Tattoo artists who are starting out, and studios that want spare machines, need a cheap coil tattoo machine. It is held in the hand for hours on end and drives a needle bar up and down inside a grip tube. The artist fits the tube, needle and cord, which are bought separately, and sets the stroke by hand during work. The machine is wiped with disinfectant between clients but never immersed.

It will be made by a maker of small metal hardware. The shop assembles by hand at benches and has no furnace, so any heat treatment is sent out. Price matters more than finish.

| Need | Target or limit |
|---|---|
| Yearly volume | 30,000 |
| Size, set for use, over everything | at most 100 x 95 x 32 mm |
| Mass | at most 220 g |
| Supply | 6 to 8 V DC through a foot switch; starts by 4 V |
| Mean power | at most 5 W |
| Speed | 100 to 160 strokes a second |
| Stroke at the needle | at least 2 mm as delivered; adjustable with the fingers over at least 0.5 mm |
| Tube | standard 8 mm stem, held by a finger torque of 0.3 to 0.6 N m |
| Needle bar | its grommet fits a pin 3.2 mm across and 6 mm long; pin within 0.3 mm of the tube's axis |
| Cord | two sprung tips, each seating in a 2 mm hole |
| Snagged needle bar | 10 N upward at the pin without damage |
| Bare metal of opposite polarity | at least 0.5 mm apart, except at the working contact |

## Design

**What the magnet has to beat**

A coil machine interrupts itself. Current pulls a steel bar down, the bar opens a contact, and a spring brings it back. I therefore start with the torque that opens the contact and fit the coils to it.

The needle pin has to stand over the tube. I put its middle 46 mm from the bar's hinge, where a swing of 2.84° gives 46 x 0.0496 = 2.3 mm of stroke. For the hinge I weigh a pivot pin against a leaf spring. At 130 strokes a second, three hours make 1.4 million swings, so a pin would need oil, would wear, and would still need a return spring. A leaf does both jobs.

The rear spring is 0.5 mm strip, 9 mm wide at its waist, with 8.5 mm free between shelf and bar. That gives 206,000 x 9 x 0.5³/12/8.5 = 2,270 N mm/rad, and about 2,440 with its wider ends. It is formed 2.5° further than it sits, so it holds the bar up with 106 N mm. The contact opens about 0.7° lower, at 3.2° x 2,440 = 136 N mm.

**Two coils**

Each coil has 10 layers of 44 turns of 0.5 mm wire, 0.54 mm over the enamel. The layers take 23.8 mm of the 24.5 mm between the flanges. At 1 A the pair gives 880 ampere-turns. The gaps at rest are 1.5 mm at the front core and 0.55 mm at the rear, so the field is about 0.54 T. If fringing makes up for the chamfered rims, that is 5.2 N on each 7.6 mm pole and, at 30.5 and 8 mm from the hinge, 200 N mm. Since pull goes with current squared, 0.83 A is enough. Through 3.3 ohm that is 2.7 V.

One coil with all 880 turns is the alternative. The height limit leaves it about 8 mm of extra length, or 60 turns a layer. It then needs 15 layers and grows to 26.2 mm over its sleeve. With the 6.6 mm that plate, insulator and screw head add, the machine would be 32.8 mm thick, over the limit. It would also need a second steel leg to return the flux. In the pair, that leg is the other core.

The coils are wound alike and joined start to start, so their tops are opposite poles. A 47 µF capacitor across the pair quenches the spark.

**One sheet for frame and magnet yoke**

A zinc casting would need a separate steel yoke under the cores, and an iron one would need its bores and seats machined. I choose 2.5 mm DC01 sheet, pierced, blanked and bent in a progressive die, then nickel plated. The die is worth its price at this volume. Between the cores the base is 12.5 mm wide at its narrowest and carries 24.5 µWb through 31 mm², or 0.8 T, well below saturation. The process asks for one thickness, rounded corners, inside bends of 1.25 mm and holes clear of the bends. The key's hole is only 0.25 mm from the fold's bends, so it is to be drilled after folding.

Level, the bar should clear both cores by 0.2 mm. Bending can't hold that over a shelf 42 mm up, so the shelf is gauged and equal shims, nominally 0.8 mm, go under both cores. The bar then dips 0.34° below level, lands on the front core and stays 0.13 mm off the rear one, which keeps it from sticking.

**Contact and stroke**

The front spring rides on the bar and meets a phosphor bronze M3 screw, held in a brass post on the upright. It is formed 1.1° further than it sits and follows the screw for 0.5 mm, which leaves a contact gap of 1.7 mm with the bar down. One turn of the screw changes that gap by 0.5 x sin 47.5° = 0.37 mm and the stroke by about 0.3 mm. A knurled cap turns the screw, and a nylon thumb screw in the post's end holds it without harming its thread.

Current enters at the rear post, runs through both coils to the front post, and returns through contact, springs and frame. The cord's other tip sits in a 2 mm hole in the shelf. Nylon shoulder washers on both sides of the sheet insulate each post. At 0.45 N m the M4 post screw pulls 560 N, or 15 MPa on the nylon, and friction holds the post against about 0.3 N m.

**Holding the tube**

A screw straight onto the stem would put all its force on one small spot of a thin tube. Instead the strip folds into a U, 7.5 mm inside. The stem passes through both legs and a loose steel ring between them, and an M4 key draws the ring forward. At 0.6 N m the key pulls about 0.6/(0.2 x 0.004) = 750 N, shared by the front edges of both 8.2 mm holes. The key is stressed to 85 MPa. The fold's end wall sees 375 x 3.75 = 1,400 N mm on the 8 mm left beside its hole, or about 170 MPa. DC01 can yield from 140 MPa, so the strip must be wider there; the model still has 12.5 mm.

**Making the rest**

Cores, key and key pin are cold headed. Posts, cap and ring are turned from bar. The contact screw's thread is rolled, and its 2.2 mm tip passes the 2.5 mm core of the post's thread. Flanges and insulators are moulded in nylon, and lugs are stamped in brass. The bar is sawn from 10 x 5 mm flat with its pin turned on the end. Springs are stamped from hard strip and go out for stress relief, 30 minutes at 300 °C. Screws, washers, shims, O-ring, capacitor, wire, tape and sleeving are bought.

**Assembly**

1. Lay the ring in the fold and screw on the key through its washer, with its pin already pressed in.
2. Solder coils, capacitor and lugs into one harness, then build up the posts.
3. Stand the coil screws in the base, drop on the shims and draw each coil down.
4. Screw both springs to the bar, stretch on the O-ring that damps the front spring, line up the pin by gauge, and clamp the rear spring to the shelf.
5. Run in the contact screw with its cap, set the gap and lock it.

**Check against the brief**

- Size: met. It is 86.5 x 82 x 27.4 mm; with the key backed off and its pin upright, about 88 x 87 mm.
- Mass: met at about 190 g, of which copper is 66 g, the frame about 46 g and the cores 24 g.
- Starting voltage: 2.7 V by the sum above; to be tested, as is running at 6 to 8 V.
- Power: to be tested at 8 V, where the limit of 5 W allows a mean of 0.6 A. Running, the bar swings from about 1.5° above its rest to 2.84° below and opens the contact midway, so current flows for half of each stroke. The coils have 880 x 24.5 µWb/1 A = 22 mH. At 100 strokes a second, the slowest and so the worst, the current climbs in 5 ms to 8/3.3 x (1 - e^(-5 x 3.3/22)) = 1.3 A, which averages 0.36 A over the whole stroke. The coils can swing the capacitor to 29 V the other way, and recharging it adds up to 100 x 47 µF x 37 V = 0.17 A. Together that is 0.53 A, or 4.3 W. If the test shows more than 5 W, the coils need more turns of thinner wire, which raises the starting voltage; the model still has the 880 turns of 0.5 mm wire.
- Heat in the hand: not shown. Nearly all of the 4.3 W warms the machine, so its surface temperature after hours at 8 V has to be worked out and measured before release.
- Speed: to be tested. The 15 g bar on the rear spring alone swings at about 75 Hz. The front spring and the magnet raise that to an estimated 130, without the needle bar. Each gram of that adds 46² = 2,100 g mm², about a fifth of the bar's own inertia. The sum must be redone with it, and the rear spring stiffened or the bar lightened if the speed falls below 100.
- Stroke: met, 2.3 mm as delivered. From two turns in to one turn out it runs from about 1.7 to 2.6 mm.
- Tube: the 8 mm stem fits. At 0.6 N m the need is missed until the end wall is stronger; grip is then to be tested from 0.3 N m up.
- Needle pin: its size is met, 3.2 mm across and 6 mm long. As drawn, it stays within about 0.12 mm of the clamped tube's axis. Bending errors add to that, so each bar must be lined up by gauge before the shelf screw is tightened; a slot in the rear spring gives 1 mm each way to correct it.
- Cord: both holes are 2 mm. The rear spring covers the shelf's hole from above, so that tip enters from below and sits only 2.5 mm deep; its hold is to be tested, and if it slips, the spring's tail needs a notch, and the washer on it a flat, to let it through.
- Snag: met. If the front spring takes everything, it sees (460 + 106)/45 = 12.6 N and about 490 MPa, which hard strip bears. The post sees under 0.1 N m.
- Polarity: met, 0.85 mm at the post screws, or 0.65 mm with the play in the insulators taken up.
- Volume: the processes suit 30,000. Price: not costed.

Several weak spots stay open:

- The rear spring works between 115 and 605 MPa. Against an endurance limit of 450 MPa and a strength of 1,500, that uses about 0.8 of its fatigue allowance, and only if the stress relief is done. Life is to be tested.
- The bar lands steel on steel, and only the front spring stops it upward. Wear is to be measured in the life test.
- Two turns in, the contact nears the front spring's end, which should be made longer.
- Nylon under the post screws will creep, so they may need retightening. They should get spring washers, which the model lacks.
- The shelf's thread has only 2.5 mm of sheet; a safe tightening torque has to be found.
- The capacitor is a polarised electrolytic, and the coils can reverse it by up to 29 V at every stroke, which may overheat it until it vents. A bipolar one must replace it but may need more room; the model still has the polarised one. The new one's heat and life are to be tested before any machine is sold.
- Blackened steel and the bare springs must be wiped dry after disinfectant, or they rust. Before release the first needs plating and the springs stainless strip, with their sums redone.

design.py (build123d, millimetres) builds the pieces and their assembly, and ends with product, the parts list, where each made piece names the folder of its shop programs. Its other words: bodies: what moves as one, the first standing still; joins: how the copies of a body hold; joints: a tree, each at 0 in the pose drawn; after: joints that move first; holds_by: the pair that keeps a setting, or hand, or load; lifted: off the floor for this move; flexible: thin and springy; stops: copies that meet at the end of a range; springs: their two ends; cables: drawn only; order: each copy with the way it comes from, and how far; show: about six seconds of the product at work; comes_out: pulls right out; flexes: a piece that bends as the hinge; bends: pressed aside as the other moves; in_place: wound, tied or threaded where it sits; yearly: how many are made in a year; spec: the ratings, loads, sizes and flows of such a product.

FILE: design.py
"""Dual-coil tattoo machine, lying on its open side: +x runs to the vise, +y from the base to the contact screw."""
from math import cos, pi, radians, sin, tan

from build123d import *


M3, M3_PITCH, M4, M4_PITCH, M4_CLEAR = 3, 0.5, 4, 0.7, 4.5
TAP_DRILL = M4 - M4_PITCH
WASHER_T, CHAMFER, KNURL_PITCH, KNURL_DEPTH = 0.8, 0.3, 1, 0.3

# Frame: x from the rear coil, y from the underside of the base, z from the plane of coils, armature and vise
SHEET = 2.5  # edges left square for the tumbler to round
BEND_R = 1.25  # the tightest bend that the sheet takes
BEND_OUT = BEND_R + SHEET
SIDE, STRIP_W = 13, 12.5  # outer face of the side plate; width of the vise strip
BASE_REAR, BASE_FRONT, BASE_CORNER = -10.5, 20, 6.5
SHELF_REAR, SHELF_FRONT, SHELF_TOP = -25.6, -12, 42
FOLD_X, FOLD_GAP, LEG_END, LEG_CORNER = 47, 7.5, 31.2, 5
KEY_Y = -FOLD_GAP / 2
COIL_X = (0, 22.5)
TUBE_X, TUBE_BORE = 38, 8.2  # for the standard 8 mm tube stem
SHELF_SCREW_X, CORD_X, CORD_HOLE = -18.5, -23.2, 2  # for the tips of a standard clip cord
FRONT_POST, REAR_POST = (27.7, 58.1), (-16.2, 9.1)
PLATE = [  # corners of the side plate: x, y, radius
    (BASE_FRONT, BEND_OUT, 0), (11.1, 33.7, 47), (34.1, 57.1, 5.4), (29.6, 64.1, 5.4), (19.7, 61.7, 22), (13.8, 56.7, 0.8),
    (22.6, 56.8, 2.4), (10.4, 38.3, 60), (1.8, 28.1, 9), (-8.5, 28.1, 8), (SHELF_FRONT, SHELF_TOP - BEND_OUT, 0),
    (SHELF_REAR, SHELF_TOP - BEND_OUT, 0), (SHELF_REAR, 34.2, 6), (-12.9, 24.2, 40), (-5.1, 14.8, 2.8), (-7.8, 10.8, 2.8),
    (-17.9, 16, 5.1), (-23.4, 9.9, 5.1), (-18.3, 2.8, 5.1), (BASE_REAR, 6.2, 1.25), (BASE_REAR, BEND_OUT, 0)]
WINDOW = [(-2.9, 6.9, 1.8), (11.4, 6.9, 1.8), (11.6, 20.3, 60), (13.4, 34.8, 1.7), (0.7, 20.1, 35)]

# Coils: z from the foot of the core
SHIM_D, SHIM_BORE, SHIM_T = 8, 4.1, 0.8  # the same under both cores, picked by the gauged height of the shelf
CORE_Y, CORE_D, CORE_L = SHEET + SHIM_T, 8, 33.5
SEAT_D, SEAT_L, CORE_THREAD, CORE_DRILL = 7.6, 4.5, 6.5, 8.6  # the seats are knurled under the washers
BOBBIN_D = 20
BOBBIN_T, BOBBIN_BORE = 2, 7.5
START_R, START_HOLE = 4.8, 1  # the wire comes in at the first layer
FINISH_R, FINISH_SLOT = 6.6, 1.2  # from the last layer it drops into a slot, and leaves inside the sleeve's lip
TAPE_T, WINDING_D = 0.1, 19  # ten layers of wire that is 0.54 over its enamel
SLEEVE_T, SLEEVE_MOUTH, BULGE_L, BULGE_BLEND = 0.4, 15, 3.2, 1.8
MID = BOBBIN_D / 2 + SLEEVE_T

# Armature and springs: x from the rear spring's bend, which lifts the bar by LIFT degrees; the shelf screw is tapped right through the sheet
PIVOT_X, LIFT = -8, 2.5
DIP = 0.34  # below level, the bar meets the front core and clears the rear one by 0.13
OVERSHOOT = 1.5  # running, the bar swings on past its rest against the front spring
REAR_PRELOAD, FRONT_PRELOAD = 2.5, 1.1  # degrees that each spring is bent further than it sits
PIN_D, PIN_L, PIN_EDGE = 3.2, 6, 0.6  # for the standard needle bar grommet
BAR_REAR, BAR_W, BAR_T, BAR_SCREW_X = 4.5, 10, 5, 11.5
BAR_L = TUBE_X - PIVOT_X - BAR_REAR - PIN_L / 2  # the middle of the pin stands over the tube
REAR_T, FRONT_T, SPRING_W, SPRING_R, SPRING_HOLE = 0.5, 0.6, 12, 2.4, 4.2  # hard strip, stress relieved after bending
SHELF_SLOT = 2  # travel of the rear spring under the shelf screw, to line the pin up
REAR_TAIL, REAR_NOSE, REAR_WAIST = -17, 17, 9
KNEE_X, KNEE_ANGLE, FRONT_TAIL, FRONT_L, FRONT_TIP = 17.3, 16, -11, 29.3, 2.5
LOOP_REAR, LOOP_FRONT, LOOP_W, LOOP_CORD, LOOP_TILT = 7, 24.3, 13.2, 2, 4.5

# Binding posts: z from the face on the lug
BUSH_D, BUSH_T = 10, 1
BUSH_BORE, SPIGOT_D, SPIGOT_L, POST_HOLE = 4.2, 5.5, 1, 5.7
LUG_D, LUG_T, LUG_HOLE, LUG_W, LUG_EYE_D = 9, 0.6, 4.3, 3.4, 1.4
LUG_BEND_X, LUG_R, LUG_DROP = 5.2, 0.6, 2.5  # the tab is bent down, so that its solder stands clear of the frame
LUG_TURNS = (235, -42)
POST_Z = SIDE - SHEET - BUSH_T - LUG_T
POST_D, COLLAR_D, COLLAR_L, FRONT_POST_L = 6.5, 8, 1.6, 15.7
BEAD_D, BEAD_L, FLARE_L = 7.3, 1, 1
BAND_D, BAND_L, BAND_GROOVE_Z, BAND_GROOVE_W = 7.2, 3.8, 1.6, 0.7
REAR_POST_L, REAR_CORD_Z, REAR_EDGE = 8.7, 6.5, 1
POST_THREAD, POST_DRILL = 5.4, 6.6
LOCK_D, LOCK_HEAD = 8, 2.8
LOCK_L, LOCK_POINT = 6, 0.5

# Contact screw and its cap: z from the tip, and from the cap's nose
CONTACT_ANGLE, CONTACT_L, TIP_R = 29, 23.7, 1.1  # the round tip is thinner than the thread's root
CAP_D, CAP_L, CAP_NOSE, CAP_CONE, CAP_DOME = 6, 11.3, 4, 5.5, 1.3
GROOVE_Z, GROOVE_W, GROOVE_D = 7, 1.1, 5
CAP_GRIP, CAP_THREAD, CAP_DRILL = 4.5, 5.5, 7  # the screw's length in the cap, and the cap's tapped hole

# Tube vise: with no tube in it, the key has drawn the ring up to the fold
RING_D, RING_H = 15, 6.5
RING_X = FOLD_X - RING_D / 2
KEY_D, KEY_L, KEY_EDGE, KEY_PIN_Z = 8, 10.6, 0.6, 7
KEY_SHANK = 7.8  # ends 0.4 short of a clamped stem
KEY_PIN_D, KEY_PIN_L, KEY_PIN_END, KEY_PIN_FIT, KEY_TURN = 3.5, 21, 1.6, 0.04, 23

# Capacitor: it lies along the waist of the rear coil, CAN_ANGLE above the plane of the coils
CAN_D, CAN_L, CAN_Y, CAN_ANGLE = 6.3, 16, 13.2, 28
CRIMP_Z, CRIMP_R = 2.5, 0.5
LEAD_D, STUB = 0.6, 2  # each lead runs straight this far from the can

LOW, HIGH = (Align.CENTER, Align.CENTER, Align.MIN), (Align.CENTER, Align.CENTER, Align.MAX)


def border(corners):
    """A closed line through corners given as x, y and, if rounded, radius."""
    with BuildLine(mode=Mode.PRIVATE) as line:
        FilletPolyline([c[:2] for c in corners], radius=[sum(c[2:]) for c in corners], close=True)
    return line.wire()


def outline(corners):
    return Face(border(corners))


def mirrored(half):
    """The corners of an outline that is symmetric about x, from those of its upper half."""
    return [(x, -y, *r) for x, y, *r in half] + half[::-1]


def turned(corners):
    """A solid of revolution about z, from the corners of its half section."""
    with BuildPart(mode=Mode.PRIVATE) as part:
        with BuildSketch(Plane.XZ):
            add(outline(corners))
        revolve(axis=Axis.Z)
    return part.part


def tube(outside, bore, length):
    with BuildPart(mode=Mode.PRIVATE) as part:
        Cylinder(outside / 2, length, align=LOW)
        Hole(bore / 2)
    return part.part


def tapped(depth, drilled, d=M4, pitch=M4_PITCH):
    """The room of a blind tapped hole: thread, core hole and drill point."""
    core = (d - pitch) / 2
    return turned([(0, 0), (d / 2, 0), (d / 2, depth), (core, depth), (core, drilled), (0, drilled + 0.6 * core)])


def serrations(d):
    """The section of a straight knurl."""
    teeth = round(pi * d / KNURL_PITCH)
    tooth = ((d / 2, -0.2), (d / 2, 0.2), (d / 2 - KNURL_DEPTH, 0.5))
    return [(r * cos(2 * pi * (k + f) / teeth), r * sin(2 * pi * (k + f) / teeth)) for k in range(teeth) for r, f in tooth]


def knurled(d, length):
    with BuildPart(mode=Mode.PRIVATE) as rod:
        with BuildSketch():
            Polygon(*serrations(d), align=None)
        extrude(amount=length)
    return rod.part


def make_frame():
    edge, tangent, leg = STRIP_W / 2, SIDE - BEND_OUT, -FOLD_GAP - SHEET
    with BuildPart() as frame:
        with BuildSketch(Plane.XY.offset(SIDE)):  # side plate
            add(outline(PLATE))
            add(outline(WINDOW), mode=Mode.SUBTRACT)
            with Locations(FRONT_POST, REAR_POST):
                Circle(POST_HOLE / 2, mode=Mode.SUBTRACT)
        extrude(amount=-SHEET)
        for rear, front, y, side in ((BASE_REAR, BASE_FRONT, BEND_OUT, Align.MAX), (SHELF_REAR, SHELF_FRONT, SHELF_TOP - BEND_OUT, Align.MIN)):
            with BuildSketch(Plane.YZ.offset(rear)), Locations((y, tangent)):  # bends to base and shelf
                Circle(BEND_OUT)
                Circle(BEND_R, mode=Mode.SUBTRACT)
                Rectangle(BEND_OUT, BEND_OUT, align=(side, Align.MIN), mode=Mode.INTERSECT)
            extrude(amount=front - rear)
        with BuildSketch(Plane.XZ):  # base
            add(outline([(BASE_REAR, tangent), (BASE_REAR, -edge, BASE_CORNER), (LEG_END, -edge), (LEG_END, edge), (BASE_FRONT, edge, BEND_R), (BASE_FRONT, tangent)]))
            with Locations([(x, 0) for x in COIL_X]):
                Circle(M4_CLEAR / 2, mode=Mode.SUBTRACT)
        extrude(amount=-SHEET)
        with BuildSketch(Plane.XZ.offset(-SHELF_TOP)):  # spring shelf
            add(outline([(SHELF_REAR, tangent), (SHELF_REAR, -edge, BEND_R), (SHELF_FRONT, -edge, BEND_R), (SHELF_FRONT, tangent)]))
            for x, d in ((SHELF_SCREW_X, M4), (CORD_X, CORD_HOLE)):
                with Locations((x, 0)):
                    Circle(d / 2, mode=Mode.SUBTRACT)
        extrude(amount=SHEET)
        with BuildSketch():  # U-fold of the vise
            add(outline([(LEG_END, leg), (FOLD_X + SHEET, leg, BEND_OUT), (FOLD_X + SHEET, SHEET, BEND_OUT), (LEG_END, SHEET),
                         (LEG_END, 0), (FOLD_X, 0, BEND_R), (FOLD_X, -FOLD_GAP, BEND_R), (LEG_END, -FOLD_GAP)]))
        extrude(amount=edge, both=True)
        fillet(frame.edges().filter_by(Axis.Y).filter_by_position(Axis.Y, leg, -FOLD_GAP), LEG_CORNER)
        with Locations(Pos(TUBE_X, leg, 0) * Rot(-90, 0, 0)):
            Cylinder(TUBE_BORE / 2, SHEET - leg, align=LOW, mode=Mode.SUBTRACT)
        with Locations(Pos(FOLD_X, KEY_Y, 0) * Rot(0, 90, 0)):
            Cylinder(M4_CLEAR / 2, SHEET, align=LOW, mode=Mode.SUBTRACT)
    return frame.part


def make_core():
    with BuildPart() as core:
        Cylinder(SEAT_D / 2, CORE_L, align=LOW)
        chamfer(core.edges().filter_by(GeomType.CIRCLE), CHAMFER)
        with Locations((0, 0, SEAT_L)):
            Cylinder(CORE_D / 2, CORE_L - 2 * SEAT_L, align=LOW)
        add(tapped(CORE_THREAD, CORE_DRILL), mode=Mode.SUBTRACT)
    return core.part


def make_bobbin_washer():
    with BuildPart() as washer:
        with BuildSketch():
            Circle(BOBBIN_D / 2)
            Circle(BOBBIN_BORE / 2, mode=Mode.SUBTRACT)
            with Locations((0, START_R)):
                Circle(START_HOLE / 2, mode=Mode.SUBTRACT)
            SlotCenterPoint((0, -BOBBIN_D / 2), (0, -FINISH_R), FINISH_SLOT, mode=Mode.SUBTRACT)
        extrude(amount=BOBBIN_T)
    return washer.part


def make_core_tape():
    return tube(CORE_D + 2 * TAPE_T, CORE_D, CORE_L - 2 * SEAT_L)


def make_winding():
    return tube(WINDING_D, CORE_D + 2 * TAPE_T, CORE_L - 2 * SEAT_L)


def make_sleeve():
    """Heat-shrink tube as shrunk over the winding and both washers, about its middle."""
    mouth, rim, waist, end, t = SLEEVE_MOUTH / 2, BOBBIN_D / 2, WINDING_D / 2, CORE_L / 2 - SEAT_L + BOBBIN_T, SLEEVE_T
    bulge, foot = end - BULGE_L, end - BULGE_L - BULGE_BLEND
    return turned(mirrored([(waist + t, foot, 3), (rim + t, bulge, 3), (rim + t, end + t, 1), (mouth, end + t),
                            (mouth, end), (rim, end), (rim, bulge, 3), (waist, foot, 3)]))


def make_armature():
    """Along z from its rear end."""
    with BuildPart() as bar:
        Box(BAR_W, BAR_T, BAR_L, align=LOW)
        Cylinder(PIN_D / 2, BAR_L + PIN_L, align=LOW)
        fillet(bar.edges().sort_by(Axis.Z)[-1], PIN_EDGE)
        with Locations(Pos(0, 0, BAR_SCREW_X - BAR_REAR) * Rot(90, 0, 0)):
            Hole(M4 / 2)
    return bar.part


def leaf(blank, thickness, width, angle):
    """A leaf spring from its outline, bent up about x = 0, where it is width wide."""
    setback = (SPRING_R + thickness) * tan(radians(angle / 2))
    with BuildPart() as spring:
        for turn, x, keep in ((0, -setback, Keep.BOTTOM), (angle, setback, Keep.TOP)):
            with BuildSketch(Plane.XY.rotated((0, -turn, 0))):
                add(blank)
                split(bisect_by=Plane.YZ.offset(x), keep=keep)
            extrude(amount=thickness)
        with BuildSketch(Plane.YZ.offset(-setback)):
            Rectangle(width, thickness, align=(Align.CENTER, Align.MIN))
        revolve(axis=Axis((-setback, 0, SPRING_R + thickness), (0, -1, 0)), revolution_arc=angle)
    return spring.part


def rear_blank():
    side, waist = SPRING_W / 2, REAR_WAIST / 2
    with BuildSketch() as blank:
        add(outline(mirrored([(REAR_TAIL, side, 1), (-5, side, 1), (-1.5, waist, 4), (1.5, waist, 4), (5, side, 1), (REAR_NOSE, side, 1)])))
        with Locations((SHELF_SCREW_X - PIVOT_X, 0)):
            SlotCenterToCenter(SHELF_SLOT, SPRING_HOLE, mode=Mode.SUBTRACT)
        with Locations((BAR_SCREW_X, 0)):
            Circle(SPRING_HOLE / 2, mode=Mode.SUBTRACT)
    return blank.sketch


def front_blank():
    side = SPRING_W / 2
    with BuildSketch() as blank:
        add(outline(mirrored([(FRONT_TAIL, side, 1), (1, side, 4), (FRONT_L, FRONT_TIP / 2, 1)])))
        # The tail is forked, so that the spring slides out from under the slackened screw
        SlotCenterPoint((FRONT_TAIL, 0), (BAR_SCREW_X - KNEE_X, 0), SPRING_HOLE, mode=Mode.SUBTRACT)
    return blank.sketch


def make_rear_spring():
    return leaf(rear_blank(), REAR_T, REAR_WAIST, LIFT)


def make_front_spring():
    return leaf(front_blank(), FRONT_T, SPRING_W, KNEE_ANGLE)


def make_o_ring():
    """As stretched from behind the bar screw (x = 0) to under the front spring."""
    length, side = LOOP_FRONT - LOOP_REAR, LOOP_W / 2
    path = border(mirrored([(0, side - 1.5, 4.5), (length / 2, side, 20), (length, side - 0.8, 3)]))
    with BuildPart() as ring:
        with BuildSketch(Plane(path @ 0, z_dir=path % 0)):
            Circle(LOOP_CORD / 2)
        sweep(path=path)
    return ring.part


def make_insulator():
    with BuildPart() as bush:
        Cylinder(BUSH_D / 2, BUSH_T, align=LOW)
        Cylinder(SPIGOT_D / 2, SPIGOT_L, align=HIGH)
        Hole(BUSH_BORE / 2)
    return bush.part


def lug_blank(eye):
    """The lug before bending, with its eye that far from the middle."""
    with BuildSketch() as blank:
        Circle(LUG_D / 2)
        SlotCenterPoint((eye / 2, 0), (eye, 0), LUG_W)
        fillet(blank.vertices().filter_by_position(Axis.X, 0, LUG_D / 2, inclusive=(False, False)), 1)
        Circle(LUG_HOLE / 2, mode=Mode.SUBTRACT)
        with Locations((eye, 0)):
            Circle(LUG_EYE_D / 2, mode=Mode.SUBTRACT)
    return blank.sketch


def make_lug():
    blank, bend = lug_blank(LUG_BEND_X + LUG_DROP - LUG_R), Axis((LUG_BEND_X, 0, -LUG_R), (0, 1, 0))
    ring, tab = (split(blank, Plane.YZ.offset(LUG_BEND_X), keep) for keep in (Keep.BOTTOM, Keep.TOP))
    with BuildPart() as lug:
        extrude(ring, LUG_T, dir=(0, 0, 1))
        revolve(lug.faces().sort_by(Axis.X)[-1], bend, 90)
        extrude(tab.rotate(bend, 90), LUG_T, dir=(1, 0, 0))
    return lug.part


def make_front_post():
    neck, bead, collar, end = POST_D / 2, BEAD_D / 2, COLLAR_D / 2, FRONT_POST_L
    with BuildPart() as post:
        add(knurled(COLLAR_D, end))
        half = [(0, 0), (collar - CHAMFER, 0), (collar, CHAMFER), (collar, COLLAR_L), (bead, COLLAR_L + CHAMFER),
                (bead, COLLAR_L + BEAD_L), (neck, COLLAR_L + BEAD_L + FLARE_L)]  # the collar on the lug
        add(turned([*half, *[(r, end - z) for r, z in half[::-1]]]), mode=Mode.INTERSECT)
        Hole(TAP_DRILL / 2)
        Cylinder(M4 / 2, POST_THREAD, align=LOW, mode=Mode.SUBTRACT)
        with Locations((0, 0, POST_Z)):  # thread of the lock screw
            Cylinder(M4 / 2, end, align=LOW, mode=Mode.SUBTRACT)
        with Locations(Pos(0, 0, POST_Z) * Rot(0, 90, 0)):
            Hole(M3 / 2)
    return post.part


def make_rear_post():
    with BuildPart() as post:
        Cylinder(POST_D / 2, REAR_POST_L, align=LOW)
        fillet(post.edges().sort_by(Axis.Z)[-1], REAR_EDGE)
        add(knurled(BAND_D, BAND_L))
        with Locations((0, 0, BAND_GROOVE_Z)):
            add(tube(2 * BAND_D, POST_D, BAND_GROOVE_W), mode=Mode.SUBTRACT)
        add(tapped(POST_THREAD, POST_DRILL), mode=Mode.SUBTRACT)
        with Locations(Pos(0, 0, REAR_CORD_Z) * Rot(90, 0, 0)):
            Hole(CORD_HOLE / 2)
    return post.part


def make_contact_screw():
    r, end = M3 / 2, CONTACT_L + CAP_GRIP
    with BuildPart() as screw:
        with BuildSketch(Plane.XZ):
            with BuildLine():
                side = Polyline((0, 0), (0, end), (TIP_R, end), (r, end - r + TIP_R), (r, r), (TIP_R, TIP_R))
                TangentArc(side @ 0, side @ 1, tangent=(1, 0))
            make_face()
        revolve(axis=Axis.Z)
    return screw.part


def make_contact_cap():
    r, groove, top = CAP_D / 2, GROOVE_D / 2, GROOVE_Z + GROOVE_W
    with BuildPart() as cap:
        with BuildSketch(Plane.XZ):
            with BuildLine():
                side = Polyline((0, CAP_L), (0, 0), (CAP_NOSE / 2, 0), (r, CAP_CONE), (r, GROOVE_Z), (groove, GROOVE_Z), (groove, top), (r, top), (r, CAP_L - CAP_DOME))
                TangentArc(side @ 0, side @ 1, tangent=(1, 0))
            make_face()
        revolve(axis=Axis.Z)
        add(knurled(CAP_D, CAP_L), mode=Mode.INTERSECT)
        add(tapped(CAP_THREAD, CAP_DRILL, M3, M3_PITCH), mode=Mode.SUBTRACT)
    return cap.part


def make_lock_screw():
    with BuildPart() as screw:
        add(knurled(LOCK_D, LOCK_HEAD))
        Cylinder(M4 / 2, LOCK_L, align=HIGH)
        chamfer(screw.edges().sort_by(Axis.Z)[0], LOCK_POINT)
    return screw.part


def make_vise_ring():
    with BuildPart() as ring:
        Cylinder(RING_D / 2, RING_H)
        Hole(TUBE_BORE / 2)
        chamfer(ring.edges().filter_by(GeomType.CIRCLE), CHAMFER)
        with Locations(Rot(0, 90, 0)):
            Cylinder(M4 / 2, RING_D, align=LOW, mode=Mode.SUBTRACT)
    return ring.part


def make_vise_key():
    with BuildPart() as key:
        Cylinder(KEY_D / 2, KEY_L, align=LOW)
        fillet(key.edges().sort_by(Axis.Z)[-1], KEY_EDGE)
        Cylinder(M4 / 2, KEY_SHANK, align=HIGH)
        chamfer(key.edges().sort_by(Axis.Z)[0], 0.4)
        with Locations(Pos(0, 0, KEY_PIN_Z) * Rot(0, 90, 0)):
            Hole(KEY_PIN_D / 2)
    return key.part


def make_key_pin():
    with BuildPart() as pin:
        Cylinder((KEY_PIN_D + KEY_PIN_FIT) / 2, KEY_PIN_L)
        fillet(pin.edges().filter_by(GeomType.CIRCLE), KEY_PIN_END)
    return pin.part


def make_capacitor():
    """Along z from its plus end, where the can is crimped on its seal."""
    with BuildPart() as capacitor:
        Cylinder(CAN_D / 2, CAN_L, align=LOW)
        fillet(capacitor.edges().filter_by(GeomType.CIRCLE), 0.8)
        with Locations((0, 0, CRIMP_Z)):
            Torus(CAN_D / 2 + 0.1, CRIMP_R, mode=Mode.SUBTRACT)
        with Locations((0, 0, -STUB)):
            Cylinder(LEAD_D / 2, CAN_L + 2 * STUB, align=LOW)
    return capacitor.part


def socket_screw(length, head, key):
    """An M4 screw, from the corners of its head and the size of its hex key."""
    top = head[-1][1]
    with BuildPart() as screw:
        add(turned([(0, -length), (1.55, -length), (M4 / 2, 0.45 - length), (M4 / 2, 0), *head, (0, top)]))
        with BuildSketch(Plane.XY.offset(top)):
            RegularPolygon(key / 2, 6, major_radius=False)
        extrude(amount=-0.6 * top, mode=Mode.SUBTRACT)
    return screw.part


def make_button_screw(length):
    return socket_screw(length, [(3.8, 0), (3.8, 0.9, 0.6), (2.2, 2.2, 2.5)], 2.5)


def make_cap_screw(length):
    return socket_screw(length, [(3.5, 0), (3.5, 4, 0.4)], 3)


def make_shim():
    return tube(SHIM_D, SHIM_BORE, SHIM_T)


def make_washer():
    return tube(9, 4.3, WASHER_T)

# Places. UP, DOWN and AHEAD turn a piece's z along the machine's +y, -y and +x
UP, DOWN, AHEAD, FLIP = Rot(-90, 0, 0), Rot(90, 0, 0), Rot(0, 90, 0), Rot(180, 0, 0)
COILS = [Pos(x, CORE_Y, MID) * UP for x in COIL_X]
POSTS = [Pos(*post, MID) for post in (FRONT_POST, REAR_POST)]
LUGS = [post * Pos(0, 0, POST_Z) * Rot(0, 0, turn) for post, turn in zip(POSTS, LUG_TURNS)]
SHELF = Pos(SHELF_SCREW_X, SHELF_TOP + REAR_T, MID) * UP
PIVOT = Pos(PIVOT_X, SHELF_TOP, MID)

ARM = PIVOT * Rot(0, 0, LIFT)
BAR_SCREW = ARM * Pos(BAR_SCREW_X, REAR_T + FRONT_T, 0) * UP
KNEE = ARM * Pos(KNEE_X, REAR_T, 0)
BLADE = KNEE * Rot(0, 0, KNEE_ANGLE)
KEY = Pos(FOLD_X + SHEET + WASHER_T, KEY_Y, MID) * Rot(KEY_TURN, 0, 0) * AHEAD
LOCK = POSTS[0] * Pos(0, 0, -M3 / 2 - LOCK_L) * FLIP
CAN = Pos(COIL_X[0], CAN_Y, MID) * Rot(0, CAN_ANGLE, 0) * Pos(-(WINDING_D + CAN_D) / 2 - SLEEVE_T, 0, 0) * UP

# The contact screw is set so that its round tip just meets the front spring
SLANT = radians(CONTACT_ANGLE + LIFT + KNEE_ANGLE)
HEADROOM = (BLADE.inverse() * POSTS[0]).position.Y - FRONT_T
REACH = (HEADROOM - TIP_R) / sin(SLANT) + TIP_R
POST_TURN = POSTS[0] * Rot(0, 0, -CONTACT_ANGLE)
CONTACT = POST_TURN * Pos(REACH, 0, 0) * Rot(0, -90, 0)

if __name__ == "__main__":
    core, bobbin, tape, winding, sleeve = make_core(), make_bobbin_washer(), make_core_tape(), make_winding(), make_sleeve()
    insulator, lug, shim, washer = make_insulator(), make_lug(), make_shim(), make_washer()
    coil_screw, post_screw, spring_screw = make_button_screw(8), make_button_screw(10), make_cap_screw(6)
    assembly = Compound(children=[
        Pos(0, 0, MID) * make_frame(),  # Frame-1
        *[coil * core for coil in COILS],  # Core
        *[coil * Pos(0, 0, z) * bobbin for coil in COILS for z in (SEAT_L - BOBBIN_T, CORE_L - SEAT_L)],  # Bobbin washer
        *[coil * Pos(0, 0, SEAT_L) * tape for coil in COILS],  # Core tape
        *[coil * Pos(0, 0, SEAT_L) * winding for coil in COILS],  # Winding
        *[coil * Pos(0, 0, CORE_L / 2) * sleeve for coil in COILS],  # Coil sleeve
        *[coil * Pos(0, 0, -SHIM_T) * shim for coil in COILS],  # Coil shim
        *[Pos(x, 0, MID) * DOWN * coil_screw for x in COIL_X],  # Coil screw
        *[post * side * insulator for post in POSTS for side in (Pos(0, 0, SIDE), Pos(0, 0, SIDE - SHEET) * FLIP)],  # Insulator
        *[post * Pos(0, 0, SIDE + BUSH_T) * washer for post in POSTS],  # Post washer
        *[post * Pos(0, 0, SIDE + BUSH_T + WASHER_T) * post_screw for post in POSTS],  # Post screw
        *[place * lug for place in LUGS],  # Lug
        POST_TURN * Pos(0, 0, POST_Z) * FLIP * make_front_post(),  # Front post-1
        POSTS[1] * Pos(0, 0, POST_Z) * FLIP * make_rear_post(),  # Rear post-1
        CAN * make_capacitor(),  # Capacitor-1
        PIVOT * UP * make_rear_spring(),  # Rear spring-1
        KNEE * UP * make_front_spring(),  # Front spring-1
        ARM * Pos(BAR_REAR, -BAR_T / 2, 0) * AHEAD * make_armature(),  # Armature-1
        *[seat * washer for seat in (SHELF, BAR_SCREW)],  # Spring washer
        *[seat * Pos(0, 0, WASHER_T) * spring_screw for seat in (SHELF, BAR_SCREW)],  # Spring screw
        ARM * Pos(LOOP_REAR, REAR_T + FRONT_T + WASHER_T + LOOP_CORD / 2, 0) * Rot(0, 0, -LOOP_TILT) * UP * make_o_ring(),  # O-ring-1
        CONTACT * make_contact_screw(),  # Contact screw-1
        CONTACT * Pos(0, 0, CONTACT_L) * make_contact_cap(),  # Contact cap-1
        LOCK * make_lock_screw(),  # Lock screw-1
        Pos(RING_X, KEY_Y, MID) * UP * make_vise_ring(),  # Vise ring-1
        KEY * Pos(0, 0, -WASHER_T) * washer,  # Key washer-1
        KEY * make_vise_key(),  # Vise key-1
        KEY * Pos(0, 0, KEY_PIN_Z) * AHEAD * make_key_pin(),  # Key pin-1
    ])


def at(place, x=0, y=0, z=0):
    return list((place * Pos(x, y, z)).position)


def made(name, material, finish, **more):
    return {name: {"folder": name.lower().replace(" ", "_"), "material": material, "finish": finish, **more}}


def thread(male, d, pitch, start, end):
    return {"male": male, "d": d, "pitch": pitch, "from": start, "to": end}


X, Y, Z, BACK, BELOW, UNDER = [1, 0, 0], [0, 1, 0], [0, 0, 1], [-1, 0, 0], [0, -1, 0], [0, 0, -1]
BAR_UP = [-sin(radians(LIFT)), cos(radians(LIFT)), 0]
CONTACT_IN = [cos(radians(CONTACT_ANGLE)), -sin(radians(CONTACT_ANGLE)), 0]
CONTACT_OUT = [-v for v in CONTACT_IN]
RING_TRAVEL = RING_X - TUBE_X  # back to where a stem slides through
KEY_OPEN = -360 * RING_TRAVEL / M4_PITCH
KEY_OUT, LOCK_OUT = (-360 * length / M4_PITCH for length in (KEY_SHANK - SHEET, LOCK_L))
SWIVEL = [-43, 172]  # from the cap on the bar screw to the shank on the tip of the front spring
GAP_OUT, GAP_IN = -360 * (REACH + POST_D / 2 + 0.5) / M3_PITCH, 720
WASHER = {"bought": "ISO7089 M4", "finish": "zinc steel"}


def lead(d, *through):
    return {"d": d, "finish": "black plastic", "through": [["frame", point, way] for point, way in through]}


FRONT_TAB, REAR_TAB = (place * Pos(LUG_BEND_X + LUG_R + LUG_T + LEAD_D / 2, 0, 0) for place in LUGS)
FRONT_EYE, REAR_EYE = (at(tab, z=-LUG_DROP) for tab in (FRONT_TAB, REAR_TAB))
REAR_START, FRONT_START = (at(coil, 0, START_R, SEAT_L) for coil in COILS)
REAR_FINISH, FRONT_FINISH = (at(coil, 0, -FINISH_R, SEAT_L) for coil in COILS)
UNDER_COILS = SHEET + 1.5
LOOP = [(REAR_EYE, UNDER), ([-12.2, 5, MID + 1], UNDER), ([-10.6, 4.8, MID - 3.5], [0.6, -0.1, -1])]
RISER = [([10.4, 6.5, MID + 8.5], [-0.5, 1, 0]), ([7.2, 22, MID + 8.7], [0.2, 1, 0]), ([13, 35, MID + 8.7], [0.55, 0.85, 0]),
         ([20, 47, MID + 8.7], [0.55, 0.85, 0]), (FRONT_EYE, [0.55, 0.85, -0.3])]
# Both coils are wound alike and joined start to start: the current circles the cores in opposite ways, and their tops are north and south
LEADS = [
    lead(1, *LOOP, ([-7, UNDER_COILS, MID - 2], Z), ([-4, UNDER_COILS, MID + 5], [1, 0, 1]), (REAR_FINISH, Y)),  # rear post to the rear coil's finish
    lead(1, (REAR_START, BELOW), ([COIL_X[1] / 2, UNDER_COILS, MID - START_R], X), (FRONT_START, Y)),  # start to start
    lead(1, (FRONT_FINISH, BELOW), ([15, UNDER_COILS, MID + 7.5], BACK), *RISER),  # the front coil's finish to the front post
    lead(1, (at(CAN, 0, 0, -STUB), BELOW), (REAR_EYE, BELOW)),  # capacitor's plus to the rear post
    lead(1, (at(CAN, 0, 0, CAN_L + STUB), Y), ([-7.4, 27, MID + 9.2], BELOW), ([-7, 8, MID + 9.2], BELOW),
         ([0, UNDER_COILS, MID + 8.7], X), *RISER),  # capacitor's minus, round the coil's foot to the front post
    lead(4.4, (at(REAR_TAB, z=LUG_T + BUSH_T), UNDER), *LOOP), lead(3.2, *RISER),  # sleeving, shrunk over the solder on both lugs
]


def coil_steps(n, *more):
    return {"group": f"coil {n}", "steps": [
        {"put": [f"Core-{n}"]},
        {"put": [f"Bobbin washer-{2 * n - 1}"], "from": BELOW, "travel": 10},
        {"put": [f"Bobbin washer-{2 * n}"], "from": Y, "travel": 10},
        {"put": [f"Core tape-{n}"], "in_place": "wound"},
        {"put": [f"Winding-{n}"], "in_place": "wound"},
        {"put": [f"Coil sleeve-{n}"], "in_place": "shrunk"},
        *more]}


product = {
    "name": "Coil tattoo machine",
    "yearly": 30000,
    "pieces": {
        **made("Frame", "steel DC01", "nickel"),
        **made("Core", "cold-heading steel C10C", "blackened steel"),
        **made("Bobbin washer", "PA6", "black plastic"),
        **made("Insulator", "PA6", "black plastic"),
        **made("Lug", "brass C260", "tin"),
        **made("Front post", "brass C360", "brass", threads=[thread(False, M3, M3_PITCH, [-POST_D / 2, 0, POST_Z], [POST_D / 2, 0, POST_Z])]),
        **made("Rear post", "brass C360", "brass"),
        **made("Rear spring", "spring steel", "steel", flexible=True),
        **made("Front spring", "spring steel", "steel", flexible=True),
        **made("Armature", "mild steel S235", "blackened steel"),
        **made("Contact screw", "phosphor bronze", "phosphor bronze", threads=[thread(True, M3, M3_PITCH, [0, 0, TIP_R], [0, 0, CONTACT_L + CAP_GRIP])]),
        **made("Contact cap", "brass C360", "brass", threads=[thread(False, M3, M3_PITCH, [0, 0, 0], [0, 0, CAP_THREAD])]),
        **made("Vise ring", "free-cutting steel 11SMnPb30", "zinc steel", threads=[thread(False, M4, M4_PITCH, [TUBE_BORE / 2, 0, 0], [RING_D / 2, 0, 0])]),
        **made("Vise key", "cold-heading steel C10C", "blackened steel", threads=[thread(True, M4, M4_PITCH, [0, 0, -KEY_SHANK], [0, 0, -1])]),
        **made("Key pin", "cold-heading steel C10C", "blackened steel"),
        "Core tape": {"bought": "polyimide insulating tape 0.025 mm, four laps", "material": "polyimide", "finish": "#c98a1b plastic", "grams": 0.1, "flexible": True},
        "Winding": {"bought": "enamelled copper wire 0.5 mm, coil of 440 turns in 10 layers, 1.6 ohm", "material": "copper", "finish": "copper", "grams": 33},
        "Coil sleeve": {"bought": "heat-shrink tube 25 mm, 2:1", "material": "PVC", "finish": "black plastic", "grams": 1, "flexible": True},
        "Capacitor": {"bought": "axial electrolytic capacitor 47 uF 50 V", "material": "aluminium", "finish": "black plastic", "grams": 1},
        "O-ring": {"bought": "rubber O-ring 13 x 2, stretched", "material": "rubber NBR", "finish": "black rubber", "grams": 0.2},
        "Coil screw": {"bought": "ISO7380 M4x8", "finish": "blackened steel"},
        "Post screw": {"bought": "ISO7380 M4x10", "finish": "blackened steel"},
        "Spring screw": {"bought": "ISO4762 M4x6", "finish": "blackened steel"},
        "Lock screw": {"bought": "knurled nylon thumb screw M4 x 6", "material": "PA6", "finish": "black plastic", "grams": 0.2,
                       "threads": [thread(True, M4, M4_PITCH, [0, 0, 0], [0, 0, -LOCK_L])]},
        "Coil shim": {"bought": "DIN 988 shim rings 4 x 8", "material": "steel", "finish": "blackened steel", "grams": 0.2},
        "Post washer": WASHER, "Spring washer": WASHER, "Key washer": WASHER,
    },
    "bodies": {
        "frame": ["Frame-1"],
        "armature": ["Armature-1", "Front spring-1", "Spring washer-2", "Spring screw-2", "O-ring-1"],
        "post": ["Front post-1", "Post screw-1"],
        "contact": ["Contact screw-1", "Contact cap-1"],
        "lock": ["Lock screw-1"],
        "ring": ["Vise ring-1"],
        "key": ["Vise key-1", "Key pin-1"],
    },
    "joins": [
        *[[f"Bobbin washer-{2 * n - k}", f"Core-{n}", "press"] for n in (1, 2) for k in (0, 1)],
        *[[f"Winding-{n}", f"Core tape-{n}", "tie"] for n in (1, 2)],
        ["Capacitor-1", "Coil sleeve-1", "glue"],  # a bead of silicone along the can takes its weight off the leads
        ["Contact screw-1", "Contact cap-1", "glue"],  # screwed on with thread locker
        ["Key pin-1", "Vise key-1", "press"],
    ],
    "joints": [
        {"name": "stroke", "type": "hinge", "on": "frame", "moves": "armature", "at": at(PIVOT), "axis": UNDER, "range": [-OVERSHOOT, LIFT + DIP], "flexes": "Rear spring-1"},
        {"name": "swivel", "type": "hinge", "on": "frame", "moves": "post", "at": at(POSTS[0]), "axis": UNDER, "range": SWIVEL,
         "after": {"lock": -180, "gap": -2160}, "holds_by": ["Front post-1", "Lug-1"]},
        {"name": "lock", "type": "screw", "on": "post", "moves": "lock", "at": at(LOCK), "axis": Z, "pitch": M4_PITCH, "range": [LOCK_OUT, 0], "comes_out": True, "lifted": True},
        # The thread goes 10 mm further in; two turns are what keeps the tip on the spring without swivelling the post
        {"name": "gap", "type": "screw", "on": "post", "moves": "contact", "at": at(POSTS[0]), "axis": CONTACT_IN, "pitch": M3_PITCH, "range": [GAP_OUT, GAP_IN], "comes_out": True,
         "after": {"lock": -180}, "holds_by": ["Lock screw-1", "Contact screw-1"]},
        # With a tube in the vise, the ring pinches its stem against the frame and stops 1.3 short of the fold
        {"name": "vise", "type": "slide", "on": "frame", "moves": "ring", "at": [RING_X, KEY_Y, MID], "axis": X, "range": [-RING_TRAVEL, 0],
         "after": {"key": KEY_OPEN}, "holds_by": ["Vise ring-1", "Frame-1"], "lifted": True},
        {"name": "key", "type": "screw", "on": "ring", "moves": "key", "at": at(KEY), "axis": BACK, "pitch": M4_PITCH, "range": [KEY_OUT, 0], "comes_out": True, "lifted": True},
    ],
    "stops": [
        {"joint": "stroke", "at": LIFT + DIP, "between": ["Armature-1", "Core-2"]},
        {"joint": "vise", "at": 0, "between": ["Vise ring-1", "Frame-1"]},
        {"joint": "vise", "at": -RING_TRAVEL, "between": ["Vise key-1", "Key washer-1"]},  # with the key backed off that far; with the key out, the ring lifts out
    ],
    "bends": [["Front spring-1", "Contact screw-1"]],
    "springs": [{"copy": "Rear spring-1", "from": ["frame", at(SHELF)], "to": ["armature", at(ARM, BAR_SCREW_X)]}],
    "cables": LEADS,
    "order": [
        {"put": ["Frame-1"]},
        {"put": ["Vise ring-1"], "from": Z, "travel": 30},
        {"put": ["Key washer-1"], "from": X, "travel": 10},
        {"group": "key", "steps": [{"put": ["Vise key-1"]}, {"put": ["Key pin-1"], "from": [0, -sin(radians(KEY_TURN)), cos(radians(KEY_TURN))], "travel": 20}]},
        {"put": ["@key"], "from": X, "travel": 15},
        {"put": ["Insulator-1", "Insulator-3"], "from": Z, "travel": 10},
        {"put": ["Post washer-1", "Post washer-2"], "from": Z, "travel": 10},
        {"put": ["Post screw-1", "Post screw-2"], "from": Z, "travel": 15},
        {"put": ["Insulator-2", "Insulator-4"], "from": UNDER, "travel": 25},
        # Lugs, capacitor and coils are soldered into one harness first; its leads are slack, so each goes in by itself
        {"put": ["Lug-1", "Lug-2"], "from": UNDER, "travel": 25},
        {"put": ["Front post-1", "Rear post-1"], "from": UNDER, "travel": 25},
        # The screws stand in the base and pilot the shims; each coil is set on its screw, which is then turned to draw it down
        {"put": ["Coil screw-1", "Coil screw-2"], "from": BELOW, "travel": 20},
        {"put": ["Coil shim-1", "Coil shim-2"], "from": Y, "travel": 10},
        coil_steps(1, {"put": ["Capacitor-1"], "from": BACK, "travel": 10}), {"put": ["@coil 1"], "path": [[0, 5, 0], [0, 0, -30]]},
        coil_steps(2), {"put": ["@coil 2"], "path": [[0, 5, 0], [0, 0, -30]]},
        {"group": "armature", "steps": [
            {"put": ["Armature-1"]},
            *[{"put": [copy], "from": BAR_UP, "travel": 12} for copy in ("Rear spring-1", "Front spring-1", "Spring washer-2", "Spring screw-2")],
            {"put": ["O-ring-1"], "in_place": "opened"}]},  # stretched over the front spring and the screw's head
        {"put": ["@armature"], "path": [[0, 0.5, 0], [0, 0, -8], [0, 0, -22]]},
        {"put": ["Spring washer-1"], "from": Y, "travel": 10},
        {"put": ["Spring screw-1"], "from": Y, "travel": 12},
        {"group": "contact", "steps": [{"put": ["Contact screw-1"]}, {"put": ["Contact cap-1"], "from": CONTACT_OUT, "travel": 10}]},
        {"put": ["@contact"], "from": CONTACT_OUT, "travel": 25},
        {"put": ["Lock screw-1"], "from": UNDER, "travel": 10},
    ],
    "show": [
        {"move": {"key": KEY_OPEN, "vise": -RING_TRAVEL}, "seconds": 1.3},
        *[{"move": {"stroke": angle}, "seconds": 0.2} for _ in range(8) for angle in (LIFT + DIP, 0)],
        {"move": {"key": 0, "vise": 0}, "seconds": 1.3},
    ],
    "spec": {"volts": 8, "watts": 3, "size": [89, 80, 30], "grams": 190,
             "loads": [{"joint": "key", "newton_metres": 0.6},
                       {"on": "Armature-1", "newtons": 10, "way": Y, "at": at(ARM, BAR_REAR + BAR_L + PIN_L / 2, -BAR_T / 2)}]},
}
